We make prosthetic components and sell them from a catalogue to orthopaedic workshops, whose fitters assemble and align them on the wearer.
These workshops ask for a complete left above-knee leg with a microprocessor-controlled hydraulic knee for heavy, active wearers, and we have none.

1. Wearer: up to 150 kg, 5,000 steps a day. The structure must pass ISO 10328 for that weight.
2. Stairs: the knee resists bending with at least 140 N m anywhere from straight to 70°. After a stumble it goes from free swing to full support within 0.25 s.
3. Kneeling and sitting: at least 120° of bend, and 200 N m borne at its end. A seated wearer's shin must not kick forward.
4. Mass: 3.7 kg at most, with socket and shoe.
5. Under trousers: knee and shin at most 85 mm wide and 125 mm deep.
6. Trade interfaces: four-sided pyramids held by four M8 set screws, 34 mm tube with at least 40 mm of insertion, M36 × 1.5 socket connector. Alignment of at least 6° each way at ankle and socket.
7. First size: knee centre 490 mm above the floor, in a size 43 training shoe. The fitter sets height and toe-out.
8. Socket: shaped from a scan of the stump, held on without a belt, and tightened by the wearer with one hand.
9. Power: two days of 16 waking hours on a charge, recharged overnight without opening anything. If power fails, the knee must stay firm enough to stand on.
10. Weather: IP44, -10 to 40 °C.
11. Volume and cost: 1,500 a year, at a works cost of 5,000 euros or less.
12. Means: we have machining, sheet metal, welding, plastics and rubber moulding, printing, composites and electronics assembly. Suppliers do castings, forgings, gears, springs, heat treatment and plating.

The designer's answer:

**What 150 kg does to the leg**

I take push-off as 1.2 times body weight: 1.2 × 150 × 9.81 = 1,766 N. It acts about 127 mm in front of the ankle, which gives 1,766 × 0.127 = 224 N m there. As the wearer rolls over the toe, I let the same force pass 60 mm in front of the knee. That presses the knee straight with 106 N m. The other cases are 140 N m of braking up to 70° of bend, and 200 N m when kneeling.

**A brake that fades where sitting begins**

A rotary vane damper on the knee axis would fit. A vane from 12 to 30 mm radius and 40 mm long gives 17 MPa × 720 mm² × 21 mm = 257 N m. But its straight edges and corners need special seals. A piston takes round catalogue seals, and the cost target decides for it.

The piston is 26 mm across and works at up to 170 bar, so it pushes with 17 × 531 = 9.0 kN. Its crank is 26 mm long and starts 20° above level behind the axis. The lever is 23.6 mm when straight and 17.6 mm at 70°, which gives 159 N m there. A 22 mm piston would need 209 bar for 140 N m.

A later dead centre would keep the brake strong for longer, but the extension spring would then push a seated shin harder. I put dead centre at about 106°. At 90° the spring has only 82 N × 8.7 mm = 0.7 N m. The price is that braking falls to 78 N m at 90° and to nothing at dead centre.

**Valves beside the bore**

Width and depth are short, so one milled 7075 block holds the honed bore, two valves, two check valves and the accumulator behind the bore. The accumulator must swallow the rod: 35.2 mm of stroke × 78.5 mm² = 2.8 ml. It has 17.5 mm of travel for this and for warm oil, and 8.5 mm the other way for cold and loss.

Each valve is a ground rotary spool on a 10 mm gear motor. At 505°/s a 90° turn takes 0.18 s. The motor is rated at 0.05 N m and peaks at 0.10. I estimate that a spool needs 0.024 N m in stance but 0.076 at 170 bar. The controller therefore sets the flexion valve while the shin swings forward unloaded.

The rod is 10 mm, ground and chromed. When the knee is pressed straight it pulls with 106 / 0.0236 = 4.5 kN, or 128 MPa in its 6.7 mm necks. At 9 kN the lined bush on the 10 mm upper pin bears 9,000 / (10 × 15) = 60 MPa. The knee axle is a 16 mm hardened shaft in two sealed needle bearings.

**Cast frame or carbon frame**

The frame carries the axle, lower pivot, tube clamp and electronics. A carbon laminate of equal wall would weigh little more than half as much, but it needs hours of hand work and bonded metal seats. At 1,500 a year I choose an A356-T6 investment casting with walls mostly 2 to 4 mm thick, cast round a soluble core. Its seats and clamp are then machined. Cost wins here and mass loses.

At 135° the underside of the knee head lies flat on an acetal stop, on a bridge cast from flank to flank. Kneeling puts 200 / 0.025 = 8 kN on it, under 30 MPa.

**Ankle, tube and the trade's faces**

Pyramids, receiver, load sensor and socket anchor are stainless 420 tempered to 34 HRC. Titanium would be lighter, but dearer to buy and to machine. The load sensor's waist is 28.5 × 23 mm and sees 224,000 / 1,309 = 171 MPa. That is enough strain for its gauges. The 7075 tube is cut to length at the fitting, sits 42 mm deep in a slit clamp, and turns there for toe-out.

**A steel leaf in a training shoe**

A carbon foot would store more energy. For cost I use one leaf of 42CrMo4 at 48 HRC, bent from bar and tapered from 6 to 3 mm. Near the middle of the taper the stress is 1,766 × 67 / (48 × 4.24² / 6) = 820 MPa, and I allow for 850 at the worst place. I estimate 15 mm of toe lift, so 13 J. A cored rubber wedge cushions the heel, and a foam shell with a solid TPU tread fills the shoe.

**Holding the stump**

A laminated socket takes a day of bench work. I print the outer socket in PA12 straight from the scan, with the lace ways in its wall. A flexible LDPE inner socket with a suction valve holds the stump. A dial draws a panel inward.

The anchor's four posts pass through a nylon floor 16 mm thick to a milled plate. I estimate 13 MPa in that floor at each step and 25 MPa in a stumble caught at 70° of bend. Near 25° the brake can reach 9.0 kN × 26 mm = 234 N m, which loads the floor half as much again. That is much for printed nylon over millions of steps. A cracked floor would drop the wearer, so before release metal must take this moment out to the socket's walls.

**Power, leads and rain**

The electronics draw 70 mA, so 32 waking hours take 2.2 Ah. Four valve moves a step at 0.15 J add about 0.5 Ah over two days. A new 3.45 Ah pack covers these 2.7 Ah in the warm; what age and -10 °C take from it must be measured. A coil behind a plastic cover on the calf charges it at 0.5 A in about 8 hours. If the pack drops out, a capacitor with 0.5 J parks both valves at stance resistance.

The main board sits in a gasketed case. Five of its leads end in sealed plugs, each with a coding of its own, so none fits a wrong socket. The sixth, to the load sensor, has a round keyed coupling. Leads to the damper hang in a slack loop because the cylinder rocks. The sensor lead runs inside the tube, and a grommet stoppers the tube against water from the clamp's slit.

**Processes for 1,500 a year**

Most round parts are turned from bar, and the head and cylinder are milled from block. Plastic covers, case and tread repeat unchanged, so they repay injection moulds. These part along one edge, with side pins only for cross holes. Bearings, hydraulic seals, motors, dial, suction valve and shoe are bought. Castings, springs, heat treatment and plating go to suppliers; we can make every other part that isn't bought.

**Assembly and service**

The damper is built, filled under vacuum and closed as a unit. Case, battery wall and stop go into the frame first, then the damper on its pin, then the head on its axle. Foot, tube and socket follow, and the fitter aligns them. Both long pins slide out sideways once an end screw is off. The battery draws out upward, but only after protector and head are off, so changing it is a workshop job.

**Check against the brief**

*Loads.* ISO 10328 at 150 kg: missed, because of the printed socket floor. The shape and thickness of its metal, and how this holds to walls that differ with each scan, are still to be worked out; only then can the leg be tested. The leaf, the ankle adapter's screw holes and the printed socket floor are the places to watch. Life at 5,000 steps a day isn't shown: the fatigue of leaf, adapter and sensor waist, with 280 MPa in its fillets, has to be calculated first.

*Knee.* Resistance to 70°: met, 9.03 kN × 17.6 mm = 159 N m at the weakest point, against 140. Support within 0.25 s: the valve takes 0.18 s, but sensing adds to it, so to be tested. Bend: met, 135° against 120°; the socket then clears the calf by only about 1.5 mm, so a socket tilted rearward needs a thicker stop. Two are to come with the leg, for 3.5° and 7° of tilt, but aren't in the model yet. Their faces will be tapered so that the head still lies flat, which leaves 128° of bend, and their screw holes sunk deeper to take the same screws, because longer ones could reach the battery. Kneeling load and seated shin: to be tested.

*Mass.* Missed. I estimate 4.25 kg, 15% over, because of the aluminium frame and the steel foot and connectors. Losing 0.55 kg and the weight of the metal added to the socket would take at least titanium connectors, a carbon leaf and a carbon frame, whose saving and cost are still to be worked out: will the buyer pay for these, or take the heavier leg? The model still has the aluminium frame, steel leaf and steel connectors, and its socket floor doesn't yet have the added metal.

*Size and interfaces.* Width: met, 77 mm over the axle caps against 85. Depth: met, about 112 mm against 125. Interfaces: met, with M8 set screws on the pyramids, an M36 × 1.5 thread and 42 mm of insertion for the 34 mm tube, against 40. Alignment: met, 7° each way against 6°, though large tilts need set screws of other lengths, so the leg needs a set from 8 to 16 mm; the model has only 12 mm ones. Knee height, toe-out and shoe: met, at 490 mm, with a tube that turns in its clamp, in size 43.

*Socket.* Shape from the scan: not shown. The model's socket is lofted through eight ovals, and a real scan must take their place. Tightening with one hand and holding on without a belt: to be tested on wearers.

*Power and weather.* Two days, overnight charging and support after a power failure: to be tested. IP44: to be tested. Temperature: the accumulator has room for oil from -20 to 70 °C, but how hot long descents make the oil is to be tested.

*Cost.* Not costed. The cast frame, steel leaf, printed socket, stainless connectors and catalogue seals serve it. Parts and hours must be priced at 1,500 a year to show whether the leg keeps to 5,000 euros.

design.py (build123d, millimetres) builds the pieces and their assembly, and ends with product, the parts list, where each made piece names the folder of its shop programs. Its other words: bodies: what moves as one, the first standing still; joins: how the copies of a body hold; joints: a tree, each at 0 in the pose drawn; after: joints that move first; holds_by: the pair that keeps a setting, or hand, or load; lifts_off: kept on by its weight, or free to be pulled out; stops: copies that meet at the end of a range; loops: pins that close a linkage; springs: their two ends; cables: drawn only; order: each copy with the way it comes from, and how far; show: about six seconds of the product at work; stands: false if it is held, hung or bolted down; comes_out: pulls right out; tube: a soft hose that may be pinched shut; carries: the load of its use; yearly: how many are made in a year; spec: the ratings, loads, sizes and flows of such a product; drives: what moves each axis; tools: tool points with their payload. Part 1 of 4:

FILE: design.py
"""Left above-knee prosthesis: laced socket, microprocessor-controlled hydraulic knee, sensor tube, and a spring foot in its shoe."""
import functools
import math
from bisect import bisect
from collections import namedtuple
from itertools import accumulate

from build123d import *


Cut = namedtuple("Cut", "tool d depth pitch", defaults=[0])
Bore = namedtuple("Bore", "name at along cuts")
Round = namedtuple("Round", "outside grooves threads", defaults=[(), ()])  # (d, z) upward; (d, from, to, corner radius if any); (d, pitch, from, to)
COARSE = {2.5: 0.45, 3: 0.5, 4: 0.7, 5: 0.8, 6: 1, 8: 1.25, 10: 1.5}
KEY = {2.5: (2, 1.5, 1.3), 3: (2.5, 2, 1.5), 4: (3, 2.5, 2), 5: (4, 3, 2.5), 6: (5, 4, 3), 8: (6, 5, 4), 10: (8, 6, 5)}  # cap, countersunk, set screw
SUNK_HEAD = 2.24  # ISO 10642
DRILL_POINT = 140
SQUEEZED, FOAM_SQUEEZED = 0.8, 0.65  # of a flat seal's thickness
BUSH_TIGHT, BUSH_PLAY = 0.04, 0.03
SIDES = (1, -1)
UP, DOWN = (0, 0, 1), (0, 0, -1)
FLIP = Rot(180, 0, 0)


def sin(degrees):
    return math.sin(math.radians(degrees))


def cos(degrees):
    return math.cos(math.radians(degrees))


def tan(degrees):
    return math.tan(math.radians(degrees))


def tapped(d, depth, pitch=0, drilled=0):
    pitch = pitch or COARSE[d]
    return [Cut("drill", round(d - pitch + 0.001, 1 if d > 3 else 2), drilled or depth + 2 * pitch), Cut("tap", d, depth, pitch)]


def reamed(d, depth):
    return [Cut("drill", d - (0.2 if d <= 13 else 0.5), depth + 1), Cut("sink", d + 0.6, 0) if d < 19 else Cut("edge", d, 0.3), Cut("ream", d, depth)]


def facing(at, way):
    """A place whose z points along way."""
    return Plane(at, z_dir=way).location


def sideways(side, x, y=0, z=0):
    """A place x off the middle plane, with its z pointing outward."""
    return Pos(side * x, y, z) * Rot(0, side * 90, 0)


# ---- Axes. The toes point to -y and the inner side is -x. Knee sizes count from the knee axis.
KNEE_HEIGHT = 490
ANKLE_HEIGHT = 58  # centre of the foot pyramid's dome
KNEE_RANGE, ALIGN_RANGE, VALVE_RANGE = 135, 7, 90
CRANK, CRANK_ANGLE = 26, 20  # gives the damper 35 mm of stroke, and a lever of 17.6 mm at 70 degrees of bend
EYE = Vector(0, CRANK * cos(CRANK_ANGLE), CRANK * sin(CRANK_ANGLE))
PIVOT = Vector(0, 10, -164)
DAMPER_LENGTH = (EYE - PIVOT).length


def damper_at(bend):
    """The damper's place at that bend of the knee: origin on the lower pivot, z along the rod."""
    rod = EYE.rotate(Axis.X, -bend) - PIVOT
    return Pos(PIVOT) * Rot(-math.degrees(math.atan2(rod.Y, rod.Z)), 0, 0)


# ---- Frame. Rows: z, half width, front, back, widest line, fullness of the nose, flatness of the flank
FRAME_ROWS = [
    (-260, 20.5, -21, 28.5, 2, 2.1, 2.4),
    (-233, 22.5, -24, 31, 7, 2.1, 2.9),
    (-196, 26.5, -29.5, 41, 16, 2.2, 3.7),
    (-164, 30.5, -35, 52, 21, 2.2, 4.2),
    (-140, 33.5, -39, 58, 22, 2.2, 4.4),
    (-115, 35, -43, 60, 22, 2.3, 4.8),
    (-85, 35, -47, 61, 22, 2.4, 5.5),
    (-50, 34.3, -49.5, 61.5, 22, 2.5, 6.1),
    (24, 34.2, -50, 62, 22, 2.5, 6.1),
]
FRAME_BOTTOM, FRAME_TOP = FRAME_ROWS[0][0], FRAME_ROWS[-1][0]
FRAME_WALL, FLANK_DRAFT, CALF_FULLNESS = 2.4, 1.5, 2.6
ROOM_HALVES = {-140: 32.8, -115: 33.6, -85: 33.9, -50: 34.15, 24: 34.6}
ROOM_ROWS = [(z, ROOM_HALVES.get(z, half), *rest) for z, half, *rest in FRAME_ROWS]
CALF_EDGE = [(70, -123), (58, -121), (46, -112), (31, -90), (17, -66), (11, -46), (11, -28), (14, -10), (14.5, 2), (11.5, 10.5), (3, 14)]
FRAME_SIDE = [(-60, FRAME_BOTTOM), (70, FRAME_BOTTOM), CALF_EDGE, (-10, 12), (-36, 2.5), (-60, -1.5)]
AXLE_BOSS_D, AXLE_BOSS_X, AXLE_SEAT_D, FLANGE_T = 26, 35, 18, 1.3
PIVOT_BOSS_X, PIVOT_BOSS_D, PIVOT_SEAT_D, PIVOT_CAP_D, CAP_PLAY, PIVOT_SEAT_X = 16, 22, 14, 16, 0.5, 29
STUDS, STUD_D, STUD_BARB = [(0, -49.9, -14), (0, -49.6, -42)], 6, 0.5  # barbed studs hold the protector's tongue to the frame
TUBE_D, TUBE_BORE, TUBE_SEAT, SEAT_FLOOR, LEAD_WAY_D = 34, 30, 42, 3, 25  # the standard 34 mm tube seat, 40 mm of insertion at least
CLAMP_Y, CLAMP_Z, CLAMP_HEAD_X = 22.5, (-250, -232), 5
# The slit runs through the seat's floor into the charging window, which frees the jaws over their whole length and drains the frame
SLIT_W, SLIT_SAW_D, SLIT_END, CROSS_SLIT_END = 1.6, 80, (46, -234), (65.5, -219)  # where the slitting saw's centre stops
CALF_LIP = [(70, -133), (55, -130), (40, -119), (24, -95), (14.5, -77), (12.5, -66), (15, -55)]  # the raised rim of the calf's opening
CALF_LIP_H = 0.7
# The flexion stop lies on a bridge from flank to flank, with a haunch on each side of the battery. Kneeling with 200 N m is 8 kN, 26 MPa on the stop.
# Under a socket that is tilted rearward, or fuller behind, the fitter packs it out by 0.5 mm a degree
STOP_Y, STOP_T, STOP_Z, STOP_HALF, STOP_TAB, STOP_NOTCH, STOP_SCREW = -20, 2.5, (-33, -19), 23, (16.5, -42.5), (11, -30), (11, -37.5)
BRIDGE_Y, BRIDGE_T, BRIDGE_Z = STOP_Y - STOP_T, 4, (-44, STOP_Z[1])
HAUNCH = [(11.5, BRIDGE_Y - 1), (11.5, -28.2), (18.7, -28.6, 6.5), (18.7, -42, 6), (4, -48), (4, -55), (40, -55), (40, BRIDGE_Y - 1)]
CHARGER_LEAN = 19
CHARGER = Pos(0, 44.7, -186) * Rot(-90 - CHARGER_LEAN, 0, 0)
CHARGER_D, CHARGER_HOLE, CHARGER_T, COIL_D, COIL_T = 40, 32, 1.6, 27, 1.5
CASE = Pos(0, -39.5, -112) * Rot(98, 0, 0) * Rot(0, 180, 0)  # on a flat land inside the shin: y up, z rearward
CASE_BOSS_Y, CASE_SCREW_Z = 30, -3.1
FRAME_HOLES = [
    Bore("axle seats", (AXLE_BOSS_X, 0, 0), (-1, 0, 0), reamed(AXLE_SEAT_D, 2 * AXLE_BOSS_X + 1)),
    Bore("axle seat lead-in", (-AXLE_BOSS_X, 0, 0), (1, 0, 0), reamed(AXLE_SEAT_D, 0)[1:2]),
    Bore("pivot seats", (PIVOT_SEAT_X + 4, PIVOT.Y, PIVOT.Z), (-1, 0, 0), [Cut("flat", PIVOT_CAP_D + CAP_PLAY, 4 + FLANGE_T), *reamed(PIVOT_SEAT_D, 2 * PIVOT_SEAT_X + 7)[::2]]),
    Bore("pivot spot face", (-PIVOT_SEAT_X - 4, PIVOT.Y, PIVOT.Z), (1, 0, 0), [Cut("flat", PIVOT_CAP_D + CAP_PLAY, 4 + FLANGE_T)]),
    *[Bore("clamp screw", (CLAMP_HEAD_X + 16, CLAMP_Y, z), (-1, 0, 0), [Cut("flat", 9, 16), Cut("flat", 5.5, 16 + CLAMP_HEAD_X)]) for z in CLAMP_Z],
    *[Bore("clamp thread", (-21, CLAMP_Y, z), (1, 0, 0), [Cut("flat", 5.5, 10), *tapped(5, 22.5)]) for z in CLAMP_Z],
]
TUBE_BORE_CUTS = Bore("tube seat", (0, 0, FRAME_BOTTOM), UP, [Cut("flat", LEAD_WAY_D, TUBE_SEAT + SEAT_FLOOR + 1), Cut("flat", TUBE_D - 0.5, TUBE_SEAT), Cut("bore", TUBE_D, TUBE_SEAT), Cut("edge", TUBE_D, 0.5)])
CHARGER_BORE = Bore("charging window", CHARGER.position, -Plane(CHARGER).z_dir, [Cut("flat", CHARGER_HOLE, 10)])
STOP_HOLES = [Bore("stop screw", (s * STOP_SCREW[0], BRIDGE_Y, STOP_SCREW[1]), (0, -1, 0), tapped(3, BRIDGE_T + 1)) for s in SIDES]
STUD_HOLES = [Bore("protector stud", (x, y - 1, z), (0, 1, 0), [Cut("drill", STUD_D, 5)]) for x, y, z in STUDS]
CASE_HOLES = [Bore("case screw", (CASE * Pos(0, s * CASE_BOSS_Y, CASE_SCREW_Z - 1)).position, Plane(CASE).z_dir, [Cut("drill", 3.4, 6), Cut("sink", 3 * SUNK_HEAD + 2, 0)]) for s in SIDES]

# ---- Shin cover, knee protector and side caps
BOND, COVER_OUT, COVER_BEVEL, PROTECTOR_OUT = 0.15, 1.7, 0.8, 1.9
COVER_EDGE = [(-2, -259), (3, -235), (12, -200), (19, -170), (20.5, -150), (18.5, -128), (9, -103), (-6, -78), (-22, -54), (-33, -39), (-46, -25)]
COVER_SIDE = [(-60, -262), COVER_EDGE, (-60, -24)]
TONGUE = [(-23.6, -8), (-22.8, -26), (-19, -41), (-10, -49.5), (0, -51.5), (10, -49.5), (19, -41), (22.8, -26), (23.6, -8)]
WING_EDGE = [(-46, -7), (-43, -2), (-37, -0.5), (-27, -9), (-10, -36), (15, -67)]
PROTECTOR_SIDE = [(-60, -70), (19, -70), [(y + 0.3, z) for y, z in CALF_EDGE[4:-1]] + [(3, 19)], (-60, 19)]
CROWN_TOP, CROWN_FRONT, CROWN_SIDE_R, CROWN_FRONT_R, CROWN_RUN = 17.5, 13.5, 6, 13, 50
HEAD_OPENING = [(-23.9, 30), (-23.5, -24, 2), (23.5, -24, 2), (23.9, 30)]
AXLE_CAP_D, AXLE_CAP_OFFSET, AXLE_CAP_TURN, CAP_T, CAP_RIM, CAP_PEG_D = 31.5, 2.2, 35, 1.4, 0.6, 3.8

# ---- Knee head, axle and damper pins
HEAD_W, HEAD_R, HEAD_TOP, HEAD_BACK, HEAD_TANGENT = 46, -STOP_Y, 18, 37, KNEE_RANGE - 180  # at full bend the lever's underside lies flat on the stop
HEAD_SIDE = [(-HEAD_R, 0), (-HEAD_R, HEAD_TOP, 1), (HEAD_BACK, HEAD_TOP, 6), (HEAD_BACK, (HEAD_R - HEAD_BACK * cos(HEAD_TANGENT)) / sin(HEAD_TANGENT), 3),
             (HEAD_R * cos(HEAD_TANGENT), HEAD_R * sin(HEAD_TANGENT))]
FORK_W, FORK_FLOOR = 15.2, 15.5
HOOD_R, HOOD_W, HOOD_EDGE_T, HOOD_CROWN_T, HOOD_WRAP, HOOD_RISE = HEAD_R + 0.1, 45, 1.5, 2.8, 115, 14
AXLE_D, NEEDLE_D, NEEDLE_L, THRUST_D, THRUST_T, END_PLAY = 16, 22, 14, 26, 1, 0.05  # HK 1614 RS needle bearings, seals outward
NEEDLE_SEAT = NEEDLE_D - 0.03
MAGNET_OD, MAGNET_ID, MAGNET_T = 36, 30, 2  # ring magnet of the angle sensor
PIN_D, PIN_L, BUSH_D, EYE_W, PIVOT_PIN_D, PIVOT_BUSH_D = 10, 38, 12, 15, 12, 14
SHAFT_THREAD, SHAFT_SCREW_L, SHAFT_KEY, AXLE_HEAD_D, FINE = 8, 12, 4, 22, 1
INSERT_TIGHT, INSERT_CLOSES = 0.03, 0.02  # an insert's bore closes as it is pressed in
# The inserts are pressed into their bosses up to the flange: the axle's from inside, the pivot's from outside. Axle and pivot pin slide out sideways once a screw is off.
AXLE_INSERT_X, PIVOT_INSERT_X = HEAD_W / 2 + THRUST_T + END_PLAY, EYE_W / 2 + 0.25
AXLE_END, PIVOT_END = AXLE_BOSS_X + END_PLAY, PIVOT_SEAT_X + END_PLAY
AXLE_BOSS_FACE = AXLE_INSERT_X + FLANGE_T
# A pilot locates each pyramid, and four M5 screws of class 12.9 at 8 N m square it and draw it down from below; 224 N m adds 3.4 kN to a screw's 9
PYRAMID_PILOT, PYRAMID_PILOT_L, PYRAMID_SCREW_Z = 14, 2, -7
PYRAMID_SCREWS = [(x * 5, y * 12) for x in SIDES for y in SIDES]


def pyramid_seat(top, bottom, heads):
    """The holes for a pyramid that stands at top, with its screws' heads bearing at heads."""
    return [Bore("pyramid pilot", (0, 0, top), DOWN, [Cut("flat", PYRAMID_PILOT, PYRAMID_PILOT_L + 1.5), Cut("edge", PYRAMID_PILOT, 0.5)]),
            *[Bore("pyramid screw", (x, y, bottom), UP, [Cut("flat", 9, heads - bottom), Cut("flat", 5.3, top - bottom + 0.5)]) for x, y in PYRAMID_SCREWS]]


HEAD_HOLES = [
    Bore("axle way", (HEAD_W / 2, 0, 0), (-1, 0, 0), [Cut("drill", AXLE_D + 0.5, HEAD_W + 1)]),
    *[Bore("bearing seat", (s * HEAD_W / 2, 0, 0), (-s, 0, 0), [Cut("flat", NEEDLE_D - 0.5, NEEDLE_L), Cut("bore", NEEDLE_SEAT, NEEDLE_L), Cut("edge", NEEDLE_D, 0.4)]) for s in SIDES],
    Bore("eye pin", (HEAD_W / 2, EYE.Y, EYE.Z), (-1, 0, 0), [*reamed(PIN_D, HEAD_W)[::2], Cut("sink", 6 * SUNK_HEAD, 0)]),
    Bore("eye screw", (-HEAD_W / 2, EYE.Y, EYE.Z), (1, 0, 0), [Cut("sink", 6 * SUNK_HEAD, 0)]),
    *pyramid_seat(HEAD_TOP, -HEAD_R, PYRAMID_SCREW_Z),
]


def shaft(d, length):
    return Round([(d - 1, -length / 2), (d, 1 - length / 2), (d, length / 2 - 1), (d - 1, length / 2)])


def shaft_holes(length):
    return [Bore("end screw", (0, 0, s * length / 2), (0, 0, -s), [*tapped(6, 10), Cut("sink", 6.6, 0)]) for s in SIDES]


def end_screw_holes(end, drilled=0):
    return [Bore("end screw", (0, 0, s * end), (0, 0, -s), [*tapped(SHAFT_THREAD, SHAFT_SCREW_L + 2, FINE, drilled), Cut("sink", SHAFT_THREAD + 0.6, 0)]) for s in SIDES]


def insert(d, flange, length):
    return Round([(d - 0.6, 0), (d + INSERT_TIGHT, 0.8), (d + INSERT_TIGHT, length - FLANGE_T), (flange, length - FLANGE_T), (flange, length)])


def insert_holes(d, length):
    return [Bore("pin seat", (0, 0, 0), UP, [Cut("drill", d - 0.5, length + 3), Cut("sink", d + 0.6, 0), Cut("bore", d + INSERT_CLOSES, length + 0.5)]),
            Bore("lead-in", (0, 0, length), DOWN, [Cut("sink", d + 0.6, 0)])]


def shaft_screw(head):
    core = SHAFT_THREAD - 1.4
    return Round([(core, -SHAFT_SCREW_L), (SHAFT_THREAD, 0.7 - SHAFT_SCREW_L), (SHAFT_THREAD, 0), (head, 0), (head, FLANGE_T)], [(core, -1.6, 0)], [(SHAFT_THREAD, FINE, -SHAFT_SCREW_L, -1.6)])


AXLE, AXLE_HOLES = shaft(AXLE_D - 0.01, 2 * AXLE_END), end_screw_holes(AXLE_END, AXLE_END + 1)
PIVOT_PIN, PIVOT_PIN_HOLES = shaft(PIVOT_PIN_D - 0.02, 2 * PIVOT_END), end_screw_holes(PIVOT_END)
PIN, PIN_HOLES = shaft(PIN_D - 0.02, PIN_L), shaft_holes(PIN_L)
AXLE_INSERT_L, PIVOT_INSERT_L = AXLE_BOSS_X - AXLE_INSERT_X, PIVOT_SEAT_X - PIVOT_INSERT_X
AXLE_INSERT, AXLE_INSERT_HOLES = insert(AXLE_SEAT_D, THRUST_D, AXLE_INSERT_L), insert_holes(AXLE_D, AXLE_INSERT_L)
PIVOT_INSERT, PIVOT_INSERT_HOLES = insert(PIVOT_SEAT_D, PIVOT_CAP_D, PIVOT_INSERT_L), insert_holes(PIVOT_PIN_D, PIVOT_INSERT_L)
AXLE_SCREW, PIVOT_SCREW = shaft_screw(AXLE_HEAD_D), shaft_screw(PIVOT_CAP_D)
KEY_HOLE = Bore("key hole", (0, 0, FLANGE_T), DOWN, [Cut("drill", SHAFT_KEY, FLANGE_T + SHAFT_SCREW_L + 0.5)])

# ---- The standard prosthetic pyramid and its receiver with four M8 set screws. Heights count from the dome's centre.
DOME_R, DOME_D, NECK_Z, PYRAMID_TOP, PYRAMID_NECK, PYRAMID_LEAN, PYRAMID_CORNERS, NECK_FILLET = 28, 38, 26, 35, 12.2, 14, 19.5, 1.5
RECEIVER_D, RECEIVER_BORE, RECEIVER_LIP, RECEIVER_TOP = 42, 28, 35, 38
SET_SCREW_Z, SET_SCREW_L = 31.3, 12  # for each 3.5 degrees of tilt, the fitter takes one screw 2 mm longer and its opposite 2 mm shorter
SCALLOP_R, SCALLOP_DEPTH, SCALLOP_TOP, SCALLOP_TURNS = 14, 2.2, 35, (45, 135, 225, 315)
ANCHOR_THREAD, ANCHOR_PITCH, ANCHOR_D, ANCHOR_T = 36, 1.5, 50, 9  # the standard M36 x 1.5 threaded connector
ANCHOR_TOP = RECEIVER_TOP + ANCHOR_T


def on_dome(d):
    return d, math.sqrt(DOME_R**2 - d * d / 4)


DOME_FLAT_D = 2 * math.sqrt(DOME_R**2 - NECK_Z**2)
RECEIVER_FOOT = on_dome(RECEIVER_LIP)[1]
PILOT_END = HEAD_TOP - PYRAMID_PILOT_L
PYRAMID = Round([(PYRAMID_PILOT - 1, PILOT_END), (PYRAMID_PILOT - 0.05, PILOT_END + 0.5), (PYRAMID_PILOT - 0.05, HEAD_TOP), (DOME_D, HEAD_TOP), on_dome(DOME_D), (DOME_FLAT_D, NECK_Z, DOME_R),
                 (PYRAMID_CORNERS, NECK_Z + 0.6), (PYRAMID_CORNERS, PYRAMID_TOP - 1), (PYRAMID_CORNERS - 3, PYRAMID_TOP)])
PYRAMID_HOLES = [Bore("pyramid screw", (x, y, HEAD_TOP), UP, tapped(5, 9.5)) for x, y in PYRAMID_SCREWS]
SET_SCREWS = [Rot(0, 0, a) * Pos(PYRAMID_NECK / 2 + (SET_SCREW_Z - NECK_Z) * tan(PYRAMID_LEAN), 0, SET_SCREW_Z) * Rot(0, 90 + PYRAMID_LEAN, 0) * Pos(0, 0, SET_SCREW_L) for a in (0, 90, 180, 270)]
SET_SCREW_HOLES = [Bore("set screw", (p * Pos(0, 0, 3.5)).position, -Plane(p).z_dir, tapped(8, 14)) for p in SET_SCREWS]
RECEIVER_RING = [(RECEIVER_D - 4, RECEIVER_FOOT), (RECEIVER_D - 2, RECEIVER_FOOT + 1), (RECEIVER_D, SET_SCREW_Z), (RECEIVER_D, RECEIVER_TOP)]
RECEIVER = Round([*RECEIVER_RING, (ANCHOR_THREAD, RECEIVER_TOP), (ANCHOR_THREAD, ANCHOR_TOP - 1.3), (ANCHOR_THREAD - 2, ANCHOR_TOP - 0.3)],
                 [(ANCHOR_THREAD - 2.2, RECEIVER_TOP, RECEIVER_TOP + 2.5)], [(ANCHOR_THREAD, ANCHOR_PITCH, RECEIVER_TOP + 2.5, ANCHOR_TOP - 0.3)])
RECEIVER_SEAT = [on_dome(RECEIVER_LIP), (*on_dome(RECEIVER_BORE), DOME_R)]
RECEIVER_INSIDE = [*RECEIVER_SEAT, (RECEIVER_BORE, ANCHOR_TOP)]
LUG_X, LUG_W, PINCH_X = -34, 16, -29.5
# Above its clamp ring the anchor has a closed hub with an arm forward, under the stump's load.
# The nylon floor between them bears 13 MPa of tension at each step's 106 N m, and 25 MPa at the 159 N m of a caught stumble
HUB_D, HUB_BORE, HUB_TOP, HUB_ARM, ANCHOR_POST_D, SOCKET_GRIP, POCKET_FILLET = 46, 24, 14, 18, 8.5, 16, 2
ANCHOR_RELIEF = (ANCHOR_THREAD + 0.4, ANCHOR_T - 0.3, ANCHOR_T + 2.2)
JAW_ROOT_X, JAW_CUT_W = -12, 1.2  # a cross cut frees both jaws of the clamp ring from the hub
ANCHOR_SCREWS = [(s * x, y) for x, y in ((12, 11), (11, -28)) for s in SIDES]
SOCKET_PLATE_W, SOCKET_PLATE_ARM, SOCKET_PLATE_T, SOCKET_PLATE_Z = 45, 24, 5, RECEIVER_TOP + HUB_TOP + SOCKET_GRIP
FLOOR_HOLE_Y, FLOOR_HOLE_D = -6, 20  # the inner socket is pushed out through it
SOCKET_PLATE_HOLES = [*[Bore("socket screw", (x, y, SOCKET_PLATE_T), DOWN, [Cut("drill", 5.5, SOCKET_PLATE_T + 1), Cut("sink", 5 * SUNK_HEAD, 0)]) for x, y in ANCHOR_SCREWS],
                      Bore("middle", (0, FLOOR_HOLE_Y, SOCKET_PLATE_T), DOWN, [Cut("flat", FLOOR_HOLE_D, SOCKET_PLATE_T + 0.5)])]
ANCHOR_HOLES = [
    Bore("connector thread", (0, 0, 0), UP, [Cut("edge", ANCHOR_THREAD, 0.2), Cut("tap", ANCHOR_THREAD, ANCHOR_T, ANCHOR_PITCH)]),
    *[Bore("socket screw", (x, y, HUB_TOP + SOCKET_GRIP), DOWN, tapped(5, 9, drilled=13)) for x, y in ANCHOR_SCREWS],
    Bore("pinch thread", (PINCH_X, LUG_W / 2, ANCHOR_T / 2), (0, -1, 0), tapped(5, LUG_W / 2 + 2)),
    Bore("pinch screw", (PINCH_X, -LUG_W / 2, ANCHOR_T / 2), (0, 1, 0), [Cut("flat", 5.5, LUG_W / 2)]),
]

BORE_D, ROD_D, CHROME, GLAND_THREAD, SPIGOT_L = 26, 10, 0.025, 28, 13.5
BLOCK_BOTTOM, BLOCK_TOP, BLOCK_R, BLOCK_HALF, BLOCK_BACK, BLOCK_CORNER = 36, 112, 17, 22, 35, 6
BLOCK_PLAN = [(BLOCK_R * cos(20), -BLOCK_R * sin(20)), (BLOCK_HALF, 10.5, 6), (BLOCK_HALF, BLOCK_BACK, BLOCK_CORNER), (-BLOCK_HALF, BLOCK_BACK, BLOCK_CORNER), (-BLOCK_HALF, 10.5, 6), (-BLOCK_R * cos(20), -BLOCK_R * sin(20))]
SLOPE_Z, SLOPE_ANGLE, SHOULDER_Z = 68, 23, 88
SLOPE_CUT = [(BLOCK_BACK + 3 * tan(SLOPE_ANGLE), SLOPE_Z - 3), (BLOCK_BACK + 4, BLOCK_TOP + 1), (BLOCK_BACK - (BLOCK_TOP + 1 - SLOPE_Z) * tan(SLOPE_ANGLE), BLOCK_TOP + 1)]
SHOULDER_CUT = [(BLOCK_HALF + 0.4, SHOULDER_Z - 2), (BLOCK_HALF + 3, BLOCK_TOP + 1), (BLOCK_R, BLOCK_TOP + 1)]
SLOPE = Pos(0, BLOCK_BACK, SLOPE_Z) * Rot(90 + SLOPE_ANGLE, 0, 0) * Rot(0, 180, 0)  # y up the slope, z outward
RIBBED, FILLER, FILLER_D, FILLER_L = SLOPE * Pos(0, 24.5), SLOPE * Pos(0, 3.2), 3, 4
RIBBED_W, RIBBED_L, RIBBED_T, RIBBED_CORNER, RIBBED_SCREW_Y = 33, 36, 2.7, 6, -8
RIB_PITCH, RIB_GROOVE, RIB_DEPTH = 3, 1.5, 1
RIB_GROOVES = [(k * RIB_PITCH, -1 if abs(k) < 2 else -6, 13) for k in range(-4, 5)]  # x, from, to
RISER, RISER_D, PORT_W, PORT_CUTTER_D, PORT_REACH, PORT_TURN, PORT_RING_D = (14, 16), 7.4, 3, 20, 9.3, 37, 27.2
LOWER_PORT_Z, UPPER_PORT_Z = BLOCK_BOTTOM + SPIGOT_L, BLOCK_TOP - SPIGOT_L - PORT_W
PORTS = [(Vector(s * cos(PORT_TURN), sin(PORT_TURN)) * PORT_REACH, z) for s, z in ((1, UPPER_PORT_Z), (-1, LOWER_PORT_Z))]
VALVE, SPOOL_D, WINDOW_Z, GALLERY_Z, PASSAGE_D = (14, 27), 6, 50, 70, 3.3
PASSAGE_PLUG, CHECK_PLUG, RISER_PLUG, PLUG_SUNK = (4, 4), (6, 6.5), (8, 8.5), 0.2  # ball expander plugs, d and length; each is set against a step
STORE_Y, STORE_D, STORE_TOP = 24.5, 17, 66.5  # the accumulator; its piston stops on the step at the top
HEADER_Y, HEADER_D, HEADER_TOP = 23, 10, 75.3  # all cross holes open into this narrower room above the step, where the seal never comes
CHECK_Y, CHECK_Z, CHECK_SEAT_X, CHECK_SEAT_D, CHECK_BALL = 20.5, 73.5, 7, 3.2, 4
CHECK_GUIDE_T, CHECK_STEM_D, CHECK_STEM_L = 1, 2.9, 3  # a guide under each plug carries the spring past the riser's mouth and ends the ball's lift
CHECK_GUIDE_X = BLOCK_HALF - PLUG_SUNK - CHECK_PLUG[1] - CHECK_GUIDE_T
CHECK_GUIDE = Round([(CHECK_STEM_D - 0.6, -CHECK_STEM_L), (CHECK_STEM_D, 0.3 - CHECK_STEM_L), (CHECK_STEM_D, 0), (CHECK_PLUG[0] - 0.05, 0), (CHECK_PLUG[0] - 0.05, CHECK_GUIDE_T)])
PLATE_SCREW, PLATE_T, PLATE_FRONT, CUP_SEAT_D = (19, 21), 8, 18, 14


def plug_seat(plug):
    return Cut("flat", plug[0], plug[1] + PLUG_SUNK)


GLAND_DEPTH = 8
GLAND_CUTS = [Cut("bore", GLAND_THREAD - FINE - 0.5, GLAND_DEPTH), Cut("bore", GLAND_THREAD - FINE, GLAND_DEPTH), Cut("edge", GLAND_THREAD, 0.2), Cut("tap", GLAND_THREAD, GLAND_DEPTH - 1.5 * FINE, FINE)]
# Flexion: lower chamber, port, -x riser, flexion spool, gallery, accumulator, +x check valve, +x riser, upper chamber. Extension: the mirror of that.
CYLINDER_HOLES = [
    Bore("main bore", (0, 0, BLOCK_TOP), DOWN, [Cut("drill", BORE_D - 1, 77), Cut("bore", BORE_D, 76.5), *GLAND_CUTS]),
    Bore("end cap thread", (0, 0, BLOCK_BOTTOM), UP, GLAND_CUTS),
    Bore("accumulator", (0, STORE_Y, BLOCK_BOTTOM), UP, [Cut("flat", STORE_D - 0.5, STORE_TOP - BLOCK_BOTTOM), Cut("bore", STORE_D, STORE_TOP - BLOCK_BOTTOM), Cut("edge", STORE_D, 0.5)]),
    Bore("header", (0, HEADER_Y, STORE_TOP), UP, [Cut("flat", HEADER_D, HEADER_TOP - STORE_TOP)]),
    *[Bore("riser", (s * RISER[0], RISER[1], BLOCK_BOTTOM), UP, [Cut("drill", RISER_D, depth), plug_seat(RISER_PLUG)]) for s, depth in ((1, 61.5), (-1, 41))],
    *[Bore("spool bore", (s * VALVE[0], VALVE[1], BLOCK_BOTTOM), UP, [Cut("drill", SPOOL_D - 0.2, 35), *reamed(SPOOL_D, 22)[1:]]) for s in SIDES],
    *[Bore("plate screw", (s * PLATE_SCREW[0], PLATE_SCREW[1], BLOCK_BOTTOM), UP, tapped(2.5, 5.5)) for s in SIDES],
    *[Bore("valve inlet", (s * VALVE[0], BLOCK_BACK, WINDOW_Z), (0, -1, 0), [Cut("drill", PASSAGE_D, 18), plug_seat(PASSAGE_PLUG)]) for s in SIDES],
    *[Bore("gallery", (s * BLOCK_HALF, VALVE[1], GALLERY_Z), (-s, 0, 0), [Cut("drill", PASSAGE_D, BLOCK_HALF + 0.5), plug_seat(PASSAGE_PLUG)]) for s in SIDES],
    *[Bore("check valve", (s * BLOCK_HALF, CHECK_Y, CHECK_Z), (-s, 0, 0), [Cut("flat", CHECK_PLUG[0], BLOCK_HALF - CHECK_GUIDE_X), Cut("flat", 5, BLOCK_HALF - CHECK_SEAT_X), Cut("drill", CHECK_SEAT_D, 20)]) for s in SIDES],
]
BORE_LEAD_D, BORE_LEAD_ANGLE = GLAND_THREAD - FINE, 14  # the ports open into ring grooves, clear of the piston's seal on its way in
LEAD_INS = [(BLOCK_TOP - GLAND_DEPTH, -1), (UPPER_PORT_Z, -1), (BLOCK_BOTTOM + GLAND_DEPTH, 1)]  # a cone leads each seal into the honed bore: z, the way in
SLOPE_HOLES = [Bore("cover screw", (RIBBED * Pos(0, RIBBED_SCREW_Y)).position, -Plane(SLOPE).z_dir, tapped(4, 8.5)),
               Bore("filler", FILLER.position, -Plane(SLOPE).z_dir, tapped(FILLER_D, FILLER_L + 1, drilled=8))]
RIBBED_HOLES = [Bore("screw", (0, RIBBED_SCREW_Y, RIBBED_T), DOWN, [Cut("drill", 4.5, RIBBED_T + 0.5), Cut("sink", 4 * SUNK_HEAD + 0.2, 0)])]
SPIGOT = [(GLAND_THREAD, 0), (GLAND_THREAD, 4.6), (BORE_D - 0.06, 5.6), (BORE_D - 0.06, SPIGOT_L - 0.4), (BORE_D - 0.6, SPIGOT_L)]
SPIGOT_SEAL_Z = 11.4  # its O-ring is 26.6 outside, and passes under the thread's crests
SPIGOT_GROOVES, SPIGOT_THREADS = [(26.5, 0, 1.6), (23.6, SPIGOT_SEAL_Z - 1, SPIGOT_SEAL_Z + 1)], [(GLAND_THREAD, FINE, 1.6, 5.2)]
GUIDE_T, GUIDE_FLATS, GUIDE_FLAT_H, GUIDE_BUSH_D, GUIDE_BUSH_L, WIPER_D, WIPER_T = 4, 24, 2.5, 12, 7, 14, 3
WIPER_LIP_D, WIPER_LIP_T = 12.5, 1  # the wiper snaps into a groove behind this lip
ROD_SEAL_D, ROD_SEAL_T, ROD_SEAL_ROOM, ROD_SEAL_LIP = 15, 3.6, 4, 0.3  # a polyurethane U-cup: the bush backs its heel, and the bumper's hub closes its seat
# The bumper's hub snaps into the guide. The 4.5 kN of rolling over the toe is 13 MPa on it: it gives 0.2 mm and stays inside the piston's rim
BUMPER_D, BUMPER_BORE, BUMPER_T, BUMPER_HUB_D, BUMPER_HUB_L = 24, 10.5, 3, 16, 1.5
BUMPER_BARB, BUMPER_NECK_L = 0.3, 0.7
ROD_SEAL_Z = SPIGOT_L - BUMPER_HUB_L - ROD_SEAL_ROOM
GUIDE = Round([(29, -GUIDE_T), (31, 1 - GUIDE_T), (31, 0), *SPIGOT], SPIGOT_GROOVES, SPIGOT_THREADS)
GUIDE_HOLES = [Bore("bush seat", (0, 0, SPIGOT_L), DOWN, [Cut("drill", ROD_D + 0.2, 19), Cut("bore", BUMPER_HUB_D, BUMPER_HUB_L), Cut("bore", ROD_SEAL_D, SPIGOT_L - ROD_SEAL_Z),
                                                          Cut("bore", GUIDE_BUSH_D, SPIGOT_L - ROD_SEAL_Z + GUIDE_BUSH_L)]),
               Bore("wiper lip", (0, 0, -GUIDE_T), UP, [Cut("flat", WIPER_LIP_D, WIPER_LIP_T + WIPER_T)])]
WIPER_GROOVE = (WIPER_D, WIPER_LIP_T - GUIDE_T, WIPER_LIP_T + WIPER_T - GUIDE_T)
BARB_GROOVE = (BUMPER_HUB_D + 2 * (BUMPER_BARB + 0.1), SPIGOT_L - BUMPER_HUB_L, SPIGOT_L - BUMPER_NECK_L)
END_CAP_FLAT_TOP = 8.5 - BLOCK_BOTTOM
# The end cap has no shoulder: it is screwed in to depth, turned until its eye is square, and held by the lock ring. Its hollow shank holds the extension spring.
# The extension stop's pull of 4.5 kN is 29 MPa on the section through its eye
SHANK_D, SPRING_WELL_D, SPRING_WELL_Z, FORCE_GAUGE_Z, FORCE_GAUGE_SPAN, LOCK_RING_D, LOCK_RING_T, LOCK_RING_FLATS = 26, 20, 12, 21, 180, 31.8, 4, 30
END_CAP = Round([(18, -BLOCK_BOTTOM - 14), (SHANK_D, -BLOCK_BOTTOM - 8), (SHANK_D, -7.5), (GLAND_THREAD, -6), *SPIGOT[1:]], SPIGOT_GROOVES[1:], [(GLAND_THREAD, FINE, -6.8, 5.2)])
END_CAP_HOLES = [Bore("bush seat", (EYE_W / 2, 0, -BLOCK_BOTTOM), (-1, 0, 0), [*reamed(PIVOT_BUSH_D, EYE_W + 1)[::2], Cut("edge", PIVOT_BUSH_D, 0.3)]),
                 Bore("spring well", (0, 0, SPIGOT_L), DOWN, [Cut("flat", SPRING_WELL_D, LOWER_PORT_Z - SPRING_WELL_Z), Cut("edge", SPRING_WELL_D, 0.7)])]
LOCK_RING = Round([(LOCK_RING_D - 1, 0), (LOCK_RING_D, 0.5), (LOCK_RING_D, LOCK_RING_T)])
LOCK_RING_HOLES = [Bore("thread", (0, 0, 0), UP, [Cut("edge", GLAND_THREAD, 0.2), Cut("tap", GLAND_THREAD, LOCK_RING_T, FINE)])]
PISTON_T, BAND_GROOVE, SPRING_BOSS_D, SPRING_BOSS_L, SPRING_BOSS_FLATS = 10, (23, 1, 3.6), 15.4, 2.5, 13
SEAL_GROOVE, GLIDE_T, RING_PLAY = (21.1, 4.8, 7), 1, 0.1  # the ISO 7425-1 groove of a PTFE glide ring on its O-ring, which bridges 0.2 mm at 200 bar
ROD_THREAD, ROD_STUD, ROD_NECK, ROD_NECK_L, ROD_NECK_R = 8, 10, 6.7, 2.5, 0.5  # M8 x 1 studs, drawn up to 12 N m between piston and eye; 4.5 kN is 128 MPa in a neck
PISTON_Z = BLOCK_TOP - SPIGOT_L - BUMPER_T - PISTON_T
PISTON = Round([(SPRING_BOSS_D - 0.8, -SPRING_BOSS_L), (SPRING_BOSS_D, 0.4 - SPRING_BOSS_L), (SPRING_BOSS_D, 0), (25.2, 0), (25.8, 0.3), (25.8, PISTON_T - 0.3), (25.2, PISTON_T)], [BAND_GROOVE, SEAL_GROOVE])
RELIEF_X, RELIEF_SEAT_Z, RELIEF_SEAT_D, RELIEF_BALL, RELIEF_PLUG_L = 7.3, 1.5, 1, 2.5, 3  # its screw is set so that it opens at 170 bar
PISTON_HOLES = [Bore("rod thread", (0, 0, PISTON_T), DOWN, tapped(ROD_THREAD, PISTON_T + SPRING_BOSS_L + 2, FINE)),
                Bore("relief valve", (RELIEF_X, 0, PISTON_T), DOWN, [Cut("flat", 3.3, PISTON_T - RELIEF_SEAT_Z), Cut("tap", 4, RELIEF_PLUG_L + 1.2, COARSE[4])]),
                Bore("relief seat", (RELIEF_X, 0, 0), UP, [Cut("drill", RELIEF_SEAT_D, 2.5)])]
EYE_R, EYE_SHANK, EYE_NECK, EYE_NECK_R = 8.5, 21, 12, 6  # the rod's thread is blind, with 2 mm of steel between it and the bush
EYE_HOLES = [Bore("bush seat", (EYE_W / 2, 0, 0), (-1, 0, 0), reamed(BUSH_D, EYE_W + 1)),
             Bore("rod thread", (0, 0, -EYE_SHANK), UP, [Cut("flat", ROD_THREAD - FINE, ROD_STUD + 3 * FINE), Cut("tap", ROD_THREAD, ROD_STUD + 1.5 * FINE, FINE)])]
ROD_L = round(DAMPER_LENGTH - EYE_SHANK - PISTON_Z - PISTON_T, 2)
ROD_END = [(ROD_THREAD - 1.4, -ROD_STUD), (ROD_THREAD, 0.7 - ROD_STUD), (ROD_THREAD, 0), (ROD_D - 0.3, 0), (ROD_D - 2 * CHROME, 0.7)]
ROD = Round([*ROD_END, *[(d, ROD_L - z) for d, z in ROD_END[::-1]]], [(ROD_NECK, -ROD_NECK_L, 0, ROD_NECK_R), (ROD_NECK, ROD_L, ROD_L + ROD_NECK_L, ROD_NECK_R)],
            [(ROD_THREAD, FINE, -ROD_STUD, -ROD_NECK_L), (ROD_THREAD, FINE, ROD_L + ROD_NECK_L, ROD_L + ROD_STUD)])
# As filled at 20 C. Downward: 12.2 mm for the rod and 5.2 for oil at 70 C. Upward: 1.9 ml, half for cold to -20 C and half for loss
STORE_PISTON_Z, STORE_PISTON_T, STORE_POCKET, STORE_SEAL_Z = 52, 6, 2.5, 4
STORE_PISTON = Round([(STORE_D - 0.7, 0), (STORE_D - 0.08, 0.3), (STORE_D - 0.08, STORE_PISTON_T - 0.3), (STORE_D - 0.7, STORE_PISTON_T)], [(STORE_D - 2.4, STORE_SEAL_Z - 1, STORE_SEAL_Z + 1)])
STORE_PISTON_HOLES = [Bore("spring pocket", (0, 0, 0), UP, [Cut("flat", 11, STORE_POCKET)])]
CUP_Z, CUP_FLOOR, CUP_RIM, CUP_SUNK = 13, 3, 1.5, 3  # the cup hangs by its rim in a counterbore of the motor plate
CUP_L = BLOCK_BOTTOM - CUP_SUNK + CUP_RIM - CUP_Z
CUP = Round([(CUP_SEAT_D - 1, 0), (CUP_SEAT_D - 0.1, 0.5), (CUP_SEAT_D - 0.1, CUP_L - CUP_RIM), (STORE_D - 0.3, CUP_L - CUP_RIM), (STORE_D - 0.3, CUP_L)])
CUP_HOLES = [Bore("spring room", (0, 0, CUP_L), DOWN, [Cut("flat", 11.5, CUP_L - CUP_FLOOR)]), Bore("vent", (0, 0, 0), UP, [Cut("drill", 2.5, CUP_FLOOR + 1)])]
COLLAR_D, COLLAR_T, SPOOL_L, SPOOL_SLOT, SLOT_W, TANG_PLAY, SPOOL_SEAL_Z = 8, 3.9, 20, 3, 1.66, 0.08, 4.65
SPOOL_LAND = SPOOL_D - 0.01  # ground to match its bore
SPOOL = Round([(COLLAR_D - 0.6, -COLLAR_T), (COLLAR_D, 0.3 - COLLAR_T), (COLLAR_D, 0), (SPOOL_LAND, 0), (SPOOL_LAND, SPOOL_L - 0.5), (SPOOL_D - 0.6, SPOOL_L)], [(5.4, 0, 1.3), (4.5, SPOOL_SEAL_Z - 0.65, SPOOL_SEAL_Z + 0.65)])
# The window leaves the port at 67 degrees. From there a sawn notch meters stance evenly, 0.02 mm2 a degree, and shuts at 83.
NOTCH_SAW_W, NOTCH_FLOOR = 0.6, 1.95
# The spools shut opposite ways, so only the extension spool's bleed meets its port:
# it lets the knee straighten slowly on a flat battery, and passes the rod's volume to the accumulator when the relief valve opens.
OUTLET_D, BLEED_D, BLEED_TURN = 4, 0.5, 80

SPOOL_HOLES = [Bore("outlet", (0, 0, SPOOL_L), DOWN, [Cut("drill", OUTLET_D, 8)]),
               *[Bore(name, (-SPOOL_D / 2 * sin(turn), -SPOOL_D / 2 * cos(turn), WINDOW_Z - BLOCK_BOTTOM), (sin(turn), cos(turn), 0), [Cut("drill", d, 2.5)])
                 for name, d, turn in (("metering window", PASSAGE_D, 0), ("bleed", BLEED_D, BLEED_TURN))]]
HOME_PIN_D, HOME_PIN_L, HOME_PIN_Z, HOME_R, HOME_W, HOME_END = 2, 5, 5.6, 3.45, 2.5, 4  # a pin in a curved slot stops each spool when shut, where its encoder finds zero
MOTOR_D, MOTOR_L, MOTOR_NOSE, NOSE_L, NOSE_PITCH, MOTOR_SHAFT_L = 10, 32, 6, 3.2, 0.5, 6.8
PLATE_HOLES = [*[Bore("motor seat", (s * VALVE[0], VALVE[1], PLATE_T), DOWN, [Cut("flat", COLLAR_D + 0.5, COLLAR_T + 2 * END_PLAY), *tapped(MOTOR_NOSE, PLATE_T + 1, NOSE_PITCH)]) for s in SIDES],
               *[Bore("screw", (s * PLATE_SCREW[0], PLATE_SCREW[1], PLATE_T), DOWN, [Cut("drill", 2.7, PLATE_T + 0.5)]) for s in SIDES],
               Bore("cup seat", (0, STORE_Y, PLATE_T), DOWN, [Cut("flat", STORE_D + 0.5, CUP_SUNK), Cut("flat", CUP_SEAT_D, PLATE_T + 0.5)]),
               *[Bore("stop pin", (s * VALVE[0], BLOCK_BACK, HOME_PIN_Z), (0, -1, 0), [Cut("drill", HOME_PIN_D - 0.2, HOME_PIN_L), Cut("ream", HOME_PIN_D + 0.02, HOME_PIN_L - 0.5)]) for s in SIDES]]


def seated(ball, seat):
    """How far a ball's centre stands off a ring that it rests in."""
    return math.sqrt(ball**2 - seat**2) / 2


Coil = namedtuple("Coil", "outer wire coils free fitted")
CHECK_BALL_X = CHECK_SEAT_X + seated(CHECK_BALL, CHECK_SEAT_D)
RELIEF_BALL_Z = RELIEF_SEAT_Z + seated(RELIEF_BALL, RELIEF_SEAT_D)
CHECK_SPRING_X, RELIEF_SPRING_Z = CHECK_BALL_X + seated(CHECK_BALL, 3.2), RELIEF_BALL_Z + seated(RELIEF_BALL, 2)
EXTENSION_SPRING = Coil(19.4, 1.7, 15, 118, PISTON_Z - SPRING_WELL_Z)  # 46 N straight, 74 N in swing, 82 N seated: 470, 765 and 845 MPa in the wire
STORE_SPRING = Coil(10.4, 1.1, 13, 55, STORE_PISTON_Z + STORE_POCKET - CUP_Z - CUP_FLOOR)
CHECK_SPRING = Coil(3.8, 0.3, 9, 6, round(CHECK_GUIDE_X - CHECK_SPRING_X, 2))
RELIEF_SPRING = Coil(3, 0.5, 3, 4.6, round(PISTON_T - RELIEF_PLUG_L - RELIEF_SPRING_Z, 2))

# ---- Battery bay and electronics case
BAY_Y, BAY_T, BAY_Z, LEDGE_W, LEDGE_H = -27, 1.8, (-59.5, 1.5), 16, (6, 2)
BAY_SIDE = [(11, BAY_Z[0]), (11, STOP_Z[1] + BOND, 1), (40, STOP_Z[1] + BOND), (40, BAY_Z[1])]  # the wall stands on the bridge's haunches, and its tongue passes between them
EAR_X, EAR_T, EAR_END, EAR_Z, EAR_DRAFT = 27, 1.6, -14, (-13.5, 0), 0.7
CELL_W, CELL_T, CELL_Z = 36, 14, (-58, 0)  # a flat pack, 4 mm behind the frame's closed front
CELL_Y = BAY_Y - BAY_T - CELL_T / 2
SADDLE_W, SADDLE_T, SADDLE_EAR, SADDLE_BOSS_X, SADDLE_Z, SADDLE_GAP = 10, 1.5, 2.8, 21, -13.5, 0.3  # its bosses stop short of the wall, so its screws squeeze the pack
BUZZER_AT, BUZZER_D, BUZZER_T = (9, -24), 10, 2.7  # the coin vibration motor, on the case's floor
BACKUP_AT, BACKUP = (-2, 13), (21, 14, 3.2)  # the backup capacitor, beside it
ANGLE_BOARD, BOARD_CORNER, ANGLE_PADS_Y = (11.5, 18, 0.8), 2, -6
ANGLE_BOARD_AT = Pos(EAR_X, BAY_Y, -0.5 - ANGLE_BOARD[1] / 2) * Rot(0, 0, -EAR_DRAFT) * Plane((0, 7.2, 0), (0, -1, 0), (-1, 0, 0)).location
LINK_W, LINK_T, LINK_SOCKET_L, LINK_PLUG_L, LINK_NOSE_L = 11, 5, 10, 8, 5  # sealed flat connectors outside the case
# Each socket has a coding rib in a place of its own, and takes only the plug with a slot there
CODINGS, CODE_PITCH, CODE_W = {"battery": "A", "angle": "B", "flexion": "C", "extension": "D", "coil": "E"}, 1.5, 1
CASE_W, CASE_L, CASE_R, CASE_WALL, CASE_FLOOR, CASE_RIM, CASE_DRAFT = 38.4, 79, 4, 1.5, 7, 15.6, 1
MAIN_BOARD, MAIN_BOARD_Z, POSTS, POST_D, PILOT_D, BOARD_HOLE = (34, 74, 1.2), 12.2, [(12, 22), (-12, -22)], 4.6, 1.7, 2.4
GASKET_T, GASKET_W, LID_T, LID_RIM, LID_SEAT, LEAD_Z, BEEPER_AT, VENT_D, VENT_T = 2, 2, 2, 2.6, 1.3, 14.9, (-10.5, 18), 9, 0.3
LID_Z = CASE_RIM + FOAM_SQUEEZED * GASKET_T + LID_RIM
LEAD_D, DAMPER_LEAD_D, WIRE_D, LEAD_PITCH, PADS_Y = 1.8, 2.2, 0.8, 1.27, 33
# The main board's leads, all but the coil's soldered into it: x, which end, the width of the lead
LEADS = {"battery": (4.2, 1, LEAD_D), "angle": (-4, 1, LEAD_D), "flexion": (12, 1, DAMPER_LEAD_D), "extension": (-12, 1, DAMPER_LEAD_D), "tube": (3, -1, LEAD_D), "coil": (-4, -1, LEAD_D)}
FLOOR_PADS = {"vibrator": (11, -33), "backup": (13.5, 13)}  # of the two parts under the board
COIL_SOCKET_AT = (LEADS["coil"][0], -30.7)  # JST SH, 2 poles, facing the notch; the coil lead's keyed plug SHR-02V-S fits nowhere else

# ---- Sensor tube. The sensor's heights count from the foot pyramid's centre
WAIST_D, WAIST_BORE, WAIST_Z, WAIST_FILLET = 28.5, 23, (43, 58), 4  # push-off, 224 N m, is 171 MPa in the waist and 280 in its fillets
SENSOR_BEAD = [(RECEIVER_D, 34.5), (RECEIVER_D + 2, 35.5), (RECEIVER_D + 2, RECEIVER_TOP)]  # it stiffens the shoulder under the waist
SENSOR_TOP, SEAL_RING_D, SEAL_RING_BORE, SEAL_RING_T, SEAL_RING_Z = 96, 36, 29.8, 4, WAIST_Z[0] + 0.4
LOAD_BOARD_D, LOAD_BOARD_T, LOAD_BOARD_Z, LOAD_SOCKET_Y, GAUGE_PAD_R = 25.8, 1, 64, 2, 9
SENSOR = Round([*RECEIVER_RING[:3], *SENSOR_BEAD, (WAIST_D + 2 * WAIST_FILLET + 0.5, WAIST_Z[0]), (TUBE_BORE - 0.1, WAIST_Z[0] + WAIST_FILLET / 2), (TUBE_BORE - 0.1, SENSOR_TOP - 0.5),
                (TUBE_BORE - 0.7, SENSOR_TOP)], [(WAIST_D, *WAIST_Z, WAIST_FILLET)])
SENSOR_INSIDE = [*RECEIVER_SEAT, (RECEIVER_BORE, 36.5), (WAIST_BORE, 38), (WAIST_BORE, LOAD_BOARD_Z), (LOAD_BOARD_D + 1, LOAD_BOARD_Z), (LOAD_BOARD_D + 1, SENSOR_TOP)]
TUBE_Z = ANKLE_HEIGHT + SEAL_RING_Z + SQUEEZED * SEAL_RING_T
TUBE_L = KNEE_HEIGHT + FRAME_BOTTOM + TUBE_SEAT - TUBE_Z
TUBE_STOCK_BORE, TUBE_SOCKET = 29, ANKLE_HEIGHT + SENSOR_TOP - TUBE_Z
TUBE = Round([(TUBE_D - 0.6, 0), (TUBE_D - 0.04, 0.3), (TUBE_D - 0.04, TUBE_L - 1), (TUBE_D - 1, TUBE_L)])
GROMMET_COLLAR_D, GROMMET_COLLAR_L = TUBE_STOCK_BORE + 0.4, 3  # the lead's grommet stoppers the tube against water from the slit
TUBE_INSIDE = [(TUBE_BORE + 0.6, 0), (TUBE_BORE, 0.3), (TUBE_BORE, TUBE_SOCKET), (TUBE_STOCK_BORE, TUBE_SOCKET), (TUBE_STOCK_BORE, TUBE_L)]
TICK_W, TICK_L, GAUGE_SPAN = 1, 12, 30
PLUG_Z, PLUG_L, PLUG_BODY_D = 205, 16, 7  # the sensor lead's keyed coupling
SLACK_R, SLACK_PITCH = 10, 10  # its spare lead lies coiled in the tube; drawn out, each half reaches over 100 mm past its mouth
TICKS = [(z, 0.08 if z % 10 else 0.25) for z in range(20, 126, 5)]  # the cutting scale: height, depth

# ---- Foot
INSOLE_Z, SOCK_T, SHELL_FLOOR, SHELL_SEAM, SHELL_TOP, SHELL_INSET, SHELL_WALL = 20, 1, 24, 30, 118, 3.6, 4
LEAF_W, LEAF_CORNER, TOE_SPLIT_W, TOE_SAW_D = 48, 12, 3, 125
BASE_T, MAIN_T, MAIN_TIP_T, LEAF_R, BASE_WAIST = 0.8, 6, 3, 64, (15, 10, -80, 25)  # the waist: half width, from y, to y, length of each taper
# The main leaf is bolted to the adapter's tail and rolls on its curved nose, which props it under overload
ADAPTER_NOSE, ADAPTER_TAIL, ADAPTER_W, ADAPTER_T, ADAPTER_CORNER, ADAPTER_HEADS, ROCKER_Y, ROCKER_R = 21, 38, 42, 15, 6, 8, 4, 300
ADAPTER_BOLT, TOE_BOLT, TOE_BOLT_WAY_D = (13, 28), (11.5, -127), 9
ADAPTER_Z = ANKLE_HEIGHT + HEAD_TOP - ADAPTER_T
MAIN_Z = ADAPTER_Z - MAIN_T
TOE_DROP, KNUCKLE_Y, BALL_Y = SHELL_FLOOR + BASE_T - MAIN_Z, -24, -110
Leaf = namedtuple("Leaf", "heel tip split")
BASE_LEAF, MAIN_LEAF = Leaf(62, -150, 45), Leaf(58, -140, 24)
# The main leaf's top and underside from the heel forward, as (y, z) or (y, z, radius). It tapers for an even stress:
# push-off at 1.2 x 150 kg is 850 MPa, lifts the toe by 15 mm and stores 13 J
MAIN_TOP = [(MAIN_LEAF.heel, 2), (ADAPTER_TAIL + 1, MAIN_T, 12), (KNUCKLE_Y, MAIN_T, LEAF_R), (BALL_Y, TOE_DROP + MAIN_TIP_T, LEAF_R), (MAIN_LEAF.tip, TOE_DROP + MAIN_TIP_T)]
MAIN_UNDER = [(MAIN_LEAF.heel, 0), (ROCKER_Y, 0, ROCKER_R), (KNUCKLE_Y + 1, 0.6, LEAF_R), (BALL_Y - 0.5, TOE_DROP, LEAF_R), (MAIN_LEAF.tip, TOE_DROP)]
BASE_HOLES = [Bore("toe bolt", (s * TOE_BOLT[0], TOE_BOLT[1], 0), UP, [Cut("flat", 4.5, BASE_T)]) for s in SIDES]
WEDGE_STUD_Y, WEDGE_STUD_D, WEDGE_STUD_NECK, WEDGE_STUD_HEAD, WEDGE_BARB = 51, 7, 4.5, 4, 1  # a barbed stud hangs the wedge, and with it the heel, on the main leaf
MAIN_HOLES = [*[Bore("adapter bolt", (s * ADAPTER_BOLT[0], ADAPTER_BOLT[1], 0), UP, [Cut("drill", 8.5, MAIN_T + 3)]) for s in SIDES],
              Bore("wedge stud", (0, WEDGE_STUD_Y, 0), UP, [Cut("drill", WEDGE_STUD_D, MAIN_T)]),
              *[Bore("toe bolt", (s * TOE_BOLT[0], TOE_BOLT[1], TOE_DROP), UP, tapped(4, MAIN_TIP_T + 2)) for s in SIDES]]
WEDGE_Y, WEDGE_W, WEDGE_H, WEDGE_CORE_D = (35, 57), 40, -TOE_DROP, 11
# The tread has a close pocket for each end of the base spring, with a lip over it: y where the pocket begins, y where the lip begins
HEEL_POCKET, TOE_POCKET, POCKET_PLAY, LIP_T, LIP_W, LIP_ROOT = (40, 58), (-130, -143), 0.2, 4, 23, 3
LIPS = [(HEEL_POCKET[1], BASE_LEAF.heel + POCKET_PLAY), (TOE_POCKET[1], BASE_LEAF.tip - POCKET_PLAY)]  # edge, root; a drain slot under each lets the mould form it
TOE_CORING = (2.5, 4.5, -156)  # the tread's toes are cored out from above: wall, depth, rear end
KEY_WAY_D, KEY_WAY_Z, HEEL_WAY_Z, INSTEP_WAY_Y = 10, 84.5, 74, (-116, -86)  # a key reaches all four set screws through the shell
ADAPTER_HOLES = [*pyramid_seat(ADAPTER_T, 0, ADAPTER_HEADS), *[Bore("spring bolt", (s * ADAPTER_BOLT[0], ADAPTER_BOLT[1], ADAPTER_T), DOWN, tapped(8, ADAPTER_T + 2.5)) for s in SIDES]]
LAST = [(-215, -60, 31), (-140, -59, 40), (-100, -55, 39), (-60, -44, 36), (-15, -37, 38), (30, -39, 39), (95, -43, 36)]  # y, inner side, outer side
HEEL_ROUND = 38
# Rows: z, toe, heel, length of the toe's rounding, width against the last
SOLE_ROWS = [(0, -204, 92, 64, 1.07), (9, -209, 93, 66, 1.1), (22, -211, 89, 66, 1.08), (40, -210, 85, 64, 1.05)]
UPPER_ROWS = [(INSOLE_Z, -206, 82, 62, 1), (32, -206, 82, 62, 1), (43, -199, 80, 62, 0.985), (51, -178, 79, 65, 0.97), (61, -150, 78, 70, 0.955),
              (73, -120, 76, 70, 0.935), (87, -90, 73, 62, 0.91), (101, -62, 70, 52, 0.885), (114, -39, 68, 36, 0.86), (128, -29, 67, 30, 0.84)]
SHELL_ROWS = [(INSOLE_Z, -165, 79, 30, 0.93), (SHELL_SEAM, -168, 82, 30, 1), (43, -160, 80, 36, 0.98), (51, -148, 79, 50, 0.965), (61, -130, 78, 60, 0.95), (73, -110, 76, 62, 0.93), (87, -86, 73, 60, 0.905), *UPPER_ROWS[-3:]]
TOES = [(-34, -184, 9.5), (-17, -190, 8.5), (-2, -187, 8), (11.5, -178, 7.5), (23, -165, 7)]  # x, tip, radius
UPPER_WALL, OVERLAY_T, EYELET_D, SOLE_GROOVE_X, SOLE_GROOVE_D = 2, 0.9, 4.5, -12, 7
HEM_PLAN = [(-28, -92), (8, -92), [(7.5, -104), (12, -135), (-8, -150.5), (-30, -134), (-27.5, -104)]]
SOLE_SIDE = [(100, 0), (-130, 0), [(-150, 0.5), (-185, 4), (-220, 12)], [(-220, 26), (-170, 23), (-110, 24), (-60, 22), (-10, 22), (40, 30), (100, 38)]]
COLLAR_LINE = [(95, 121), (62, 120), (46, 113), (26, 98), (0, 92), (-20, 96), (-45, 106), (-70, 112)]
COLLAR_BAND, TONGUE_TOP, SOCK_TOP = 7, 121, 116
TONGUE_PLAN = [(-28, -10), (29, -10), [(24, -40), (8, -68), (4, -100), (9, -134), (-8, -147), (-27, -133), (-24, -100), (-21, -68), (-28, -40)]]
TOE_CAP_PLAN = [(-75, -140), [(-52, -150), (-47, -173), (-33, -191), (-12, -197), (10, -189), (25, -170), (32, -152)], (60, -146), (60, -220), (-75, -220)]
CAGE_SIDE = [(35, 36), (-36, 26), (-88, 78, 4), (-60, 94, 4)]
CAGE_VENTS = [(-13 - 9 * i - 7 * j, 52 + 6.5 * i - 4.5 * j) for i in range(5) for j in range(3)]
EYELETS = [((-38, -126, 66), (18, -137, 63)), ((-34, -110, 73), (12, -118, 72)), ((-32, -87, 85), (9, -91, 86)), ((-28, -68, 94), (11, -72, 96)), ((-29, -49, 101), (16, -53, 106))]
KNOT = (-5, -60, 110)
BOW = [[(-28, -46, 108), (-58, -39, 107), (-76, -54, 100), (-73, -82, 100), (-44, -73, 101)], [(25, -63, 108), (48, -83, 107), (52, -104, 100), (26, -110, 100), (14, -78, 102)],
       [(12, -49, 112), (30, -45, 109), (39, -64, 108)], [(-22, -78, 104), (-38, -101, 98)]]

# ---- Socket. Its own axis is flexed and adducted against the knee. Rows: z, inner side, outer side, front, back
SOCKET = Rot(-5, 1, 0)
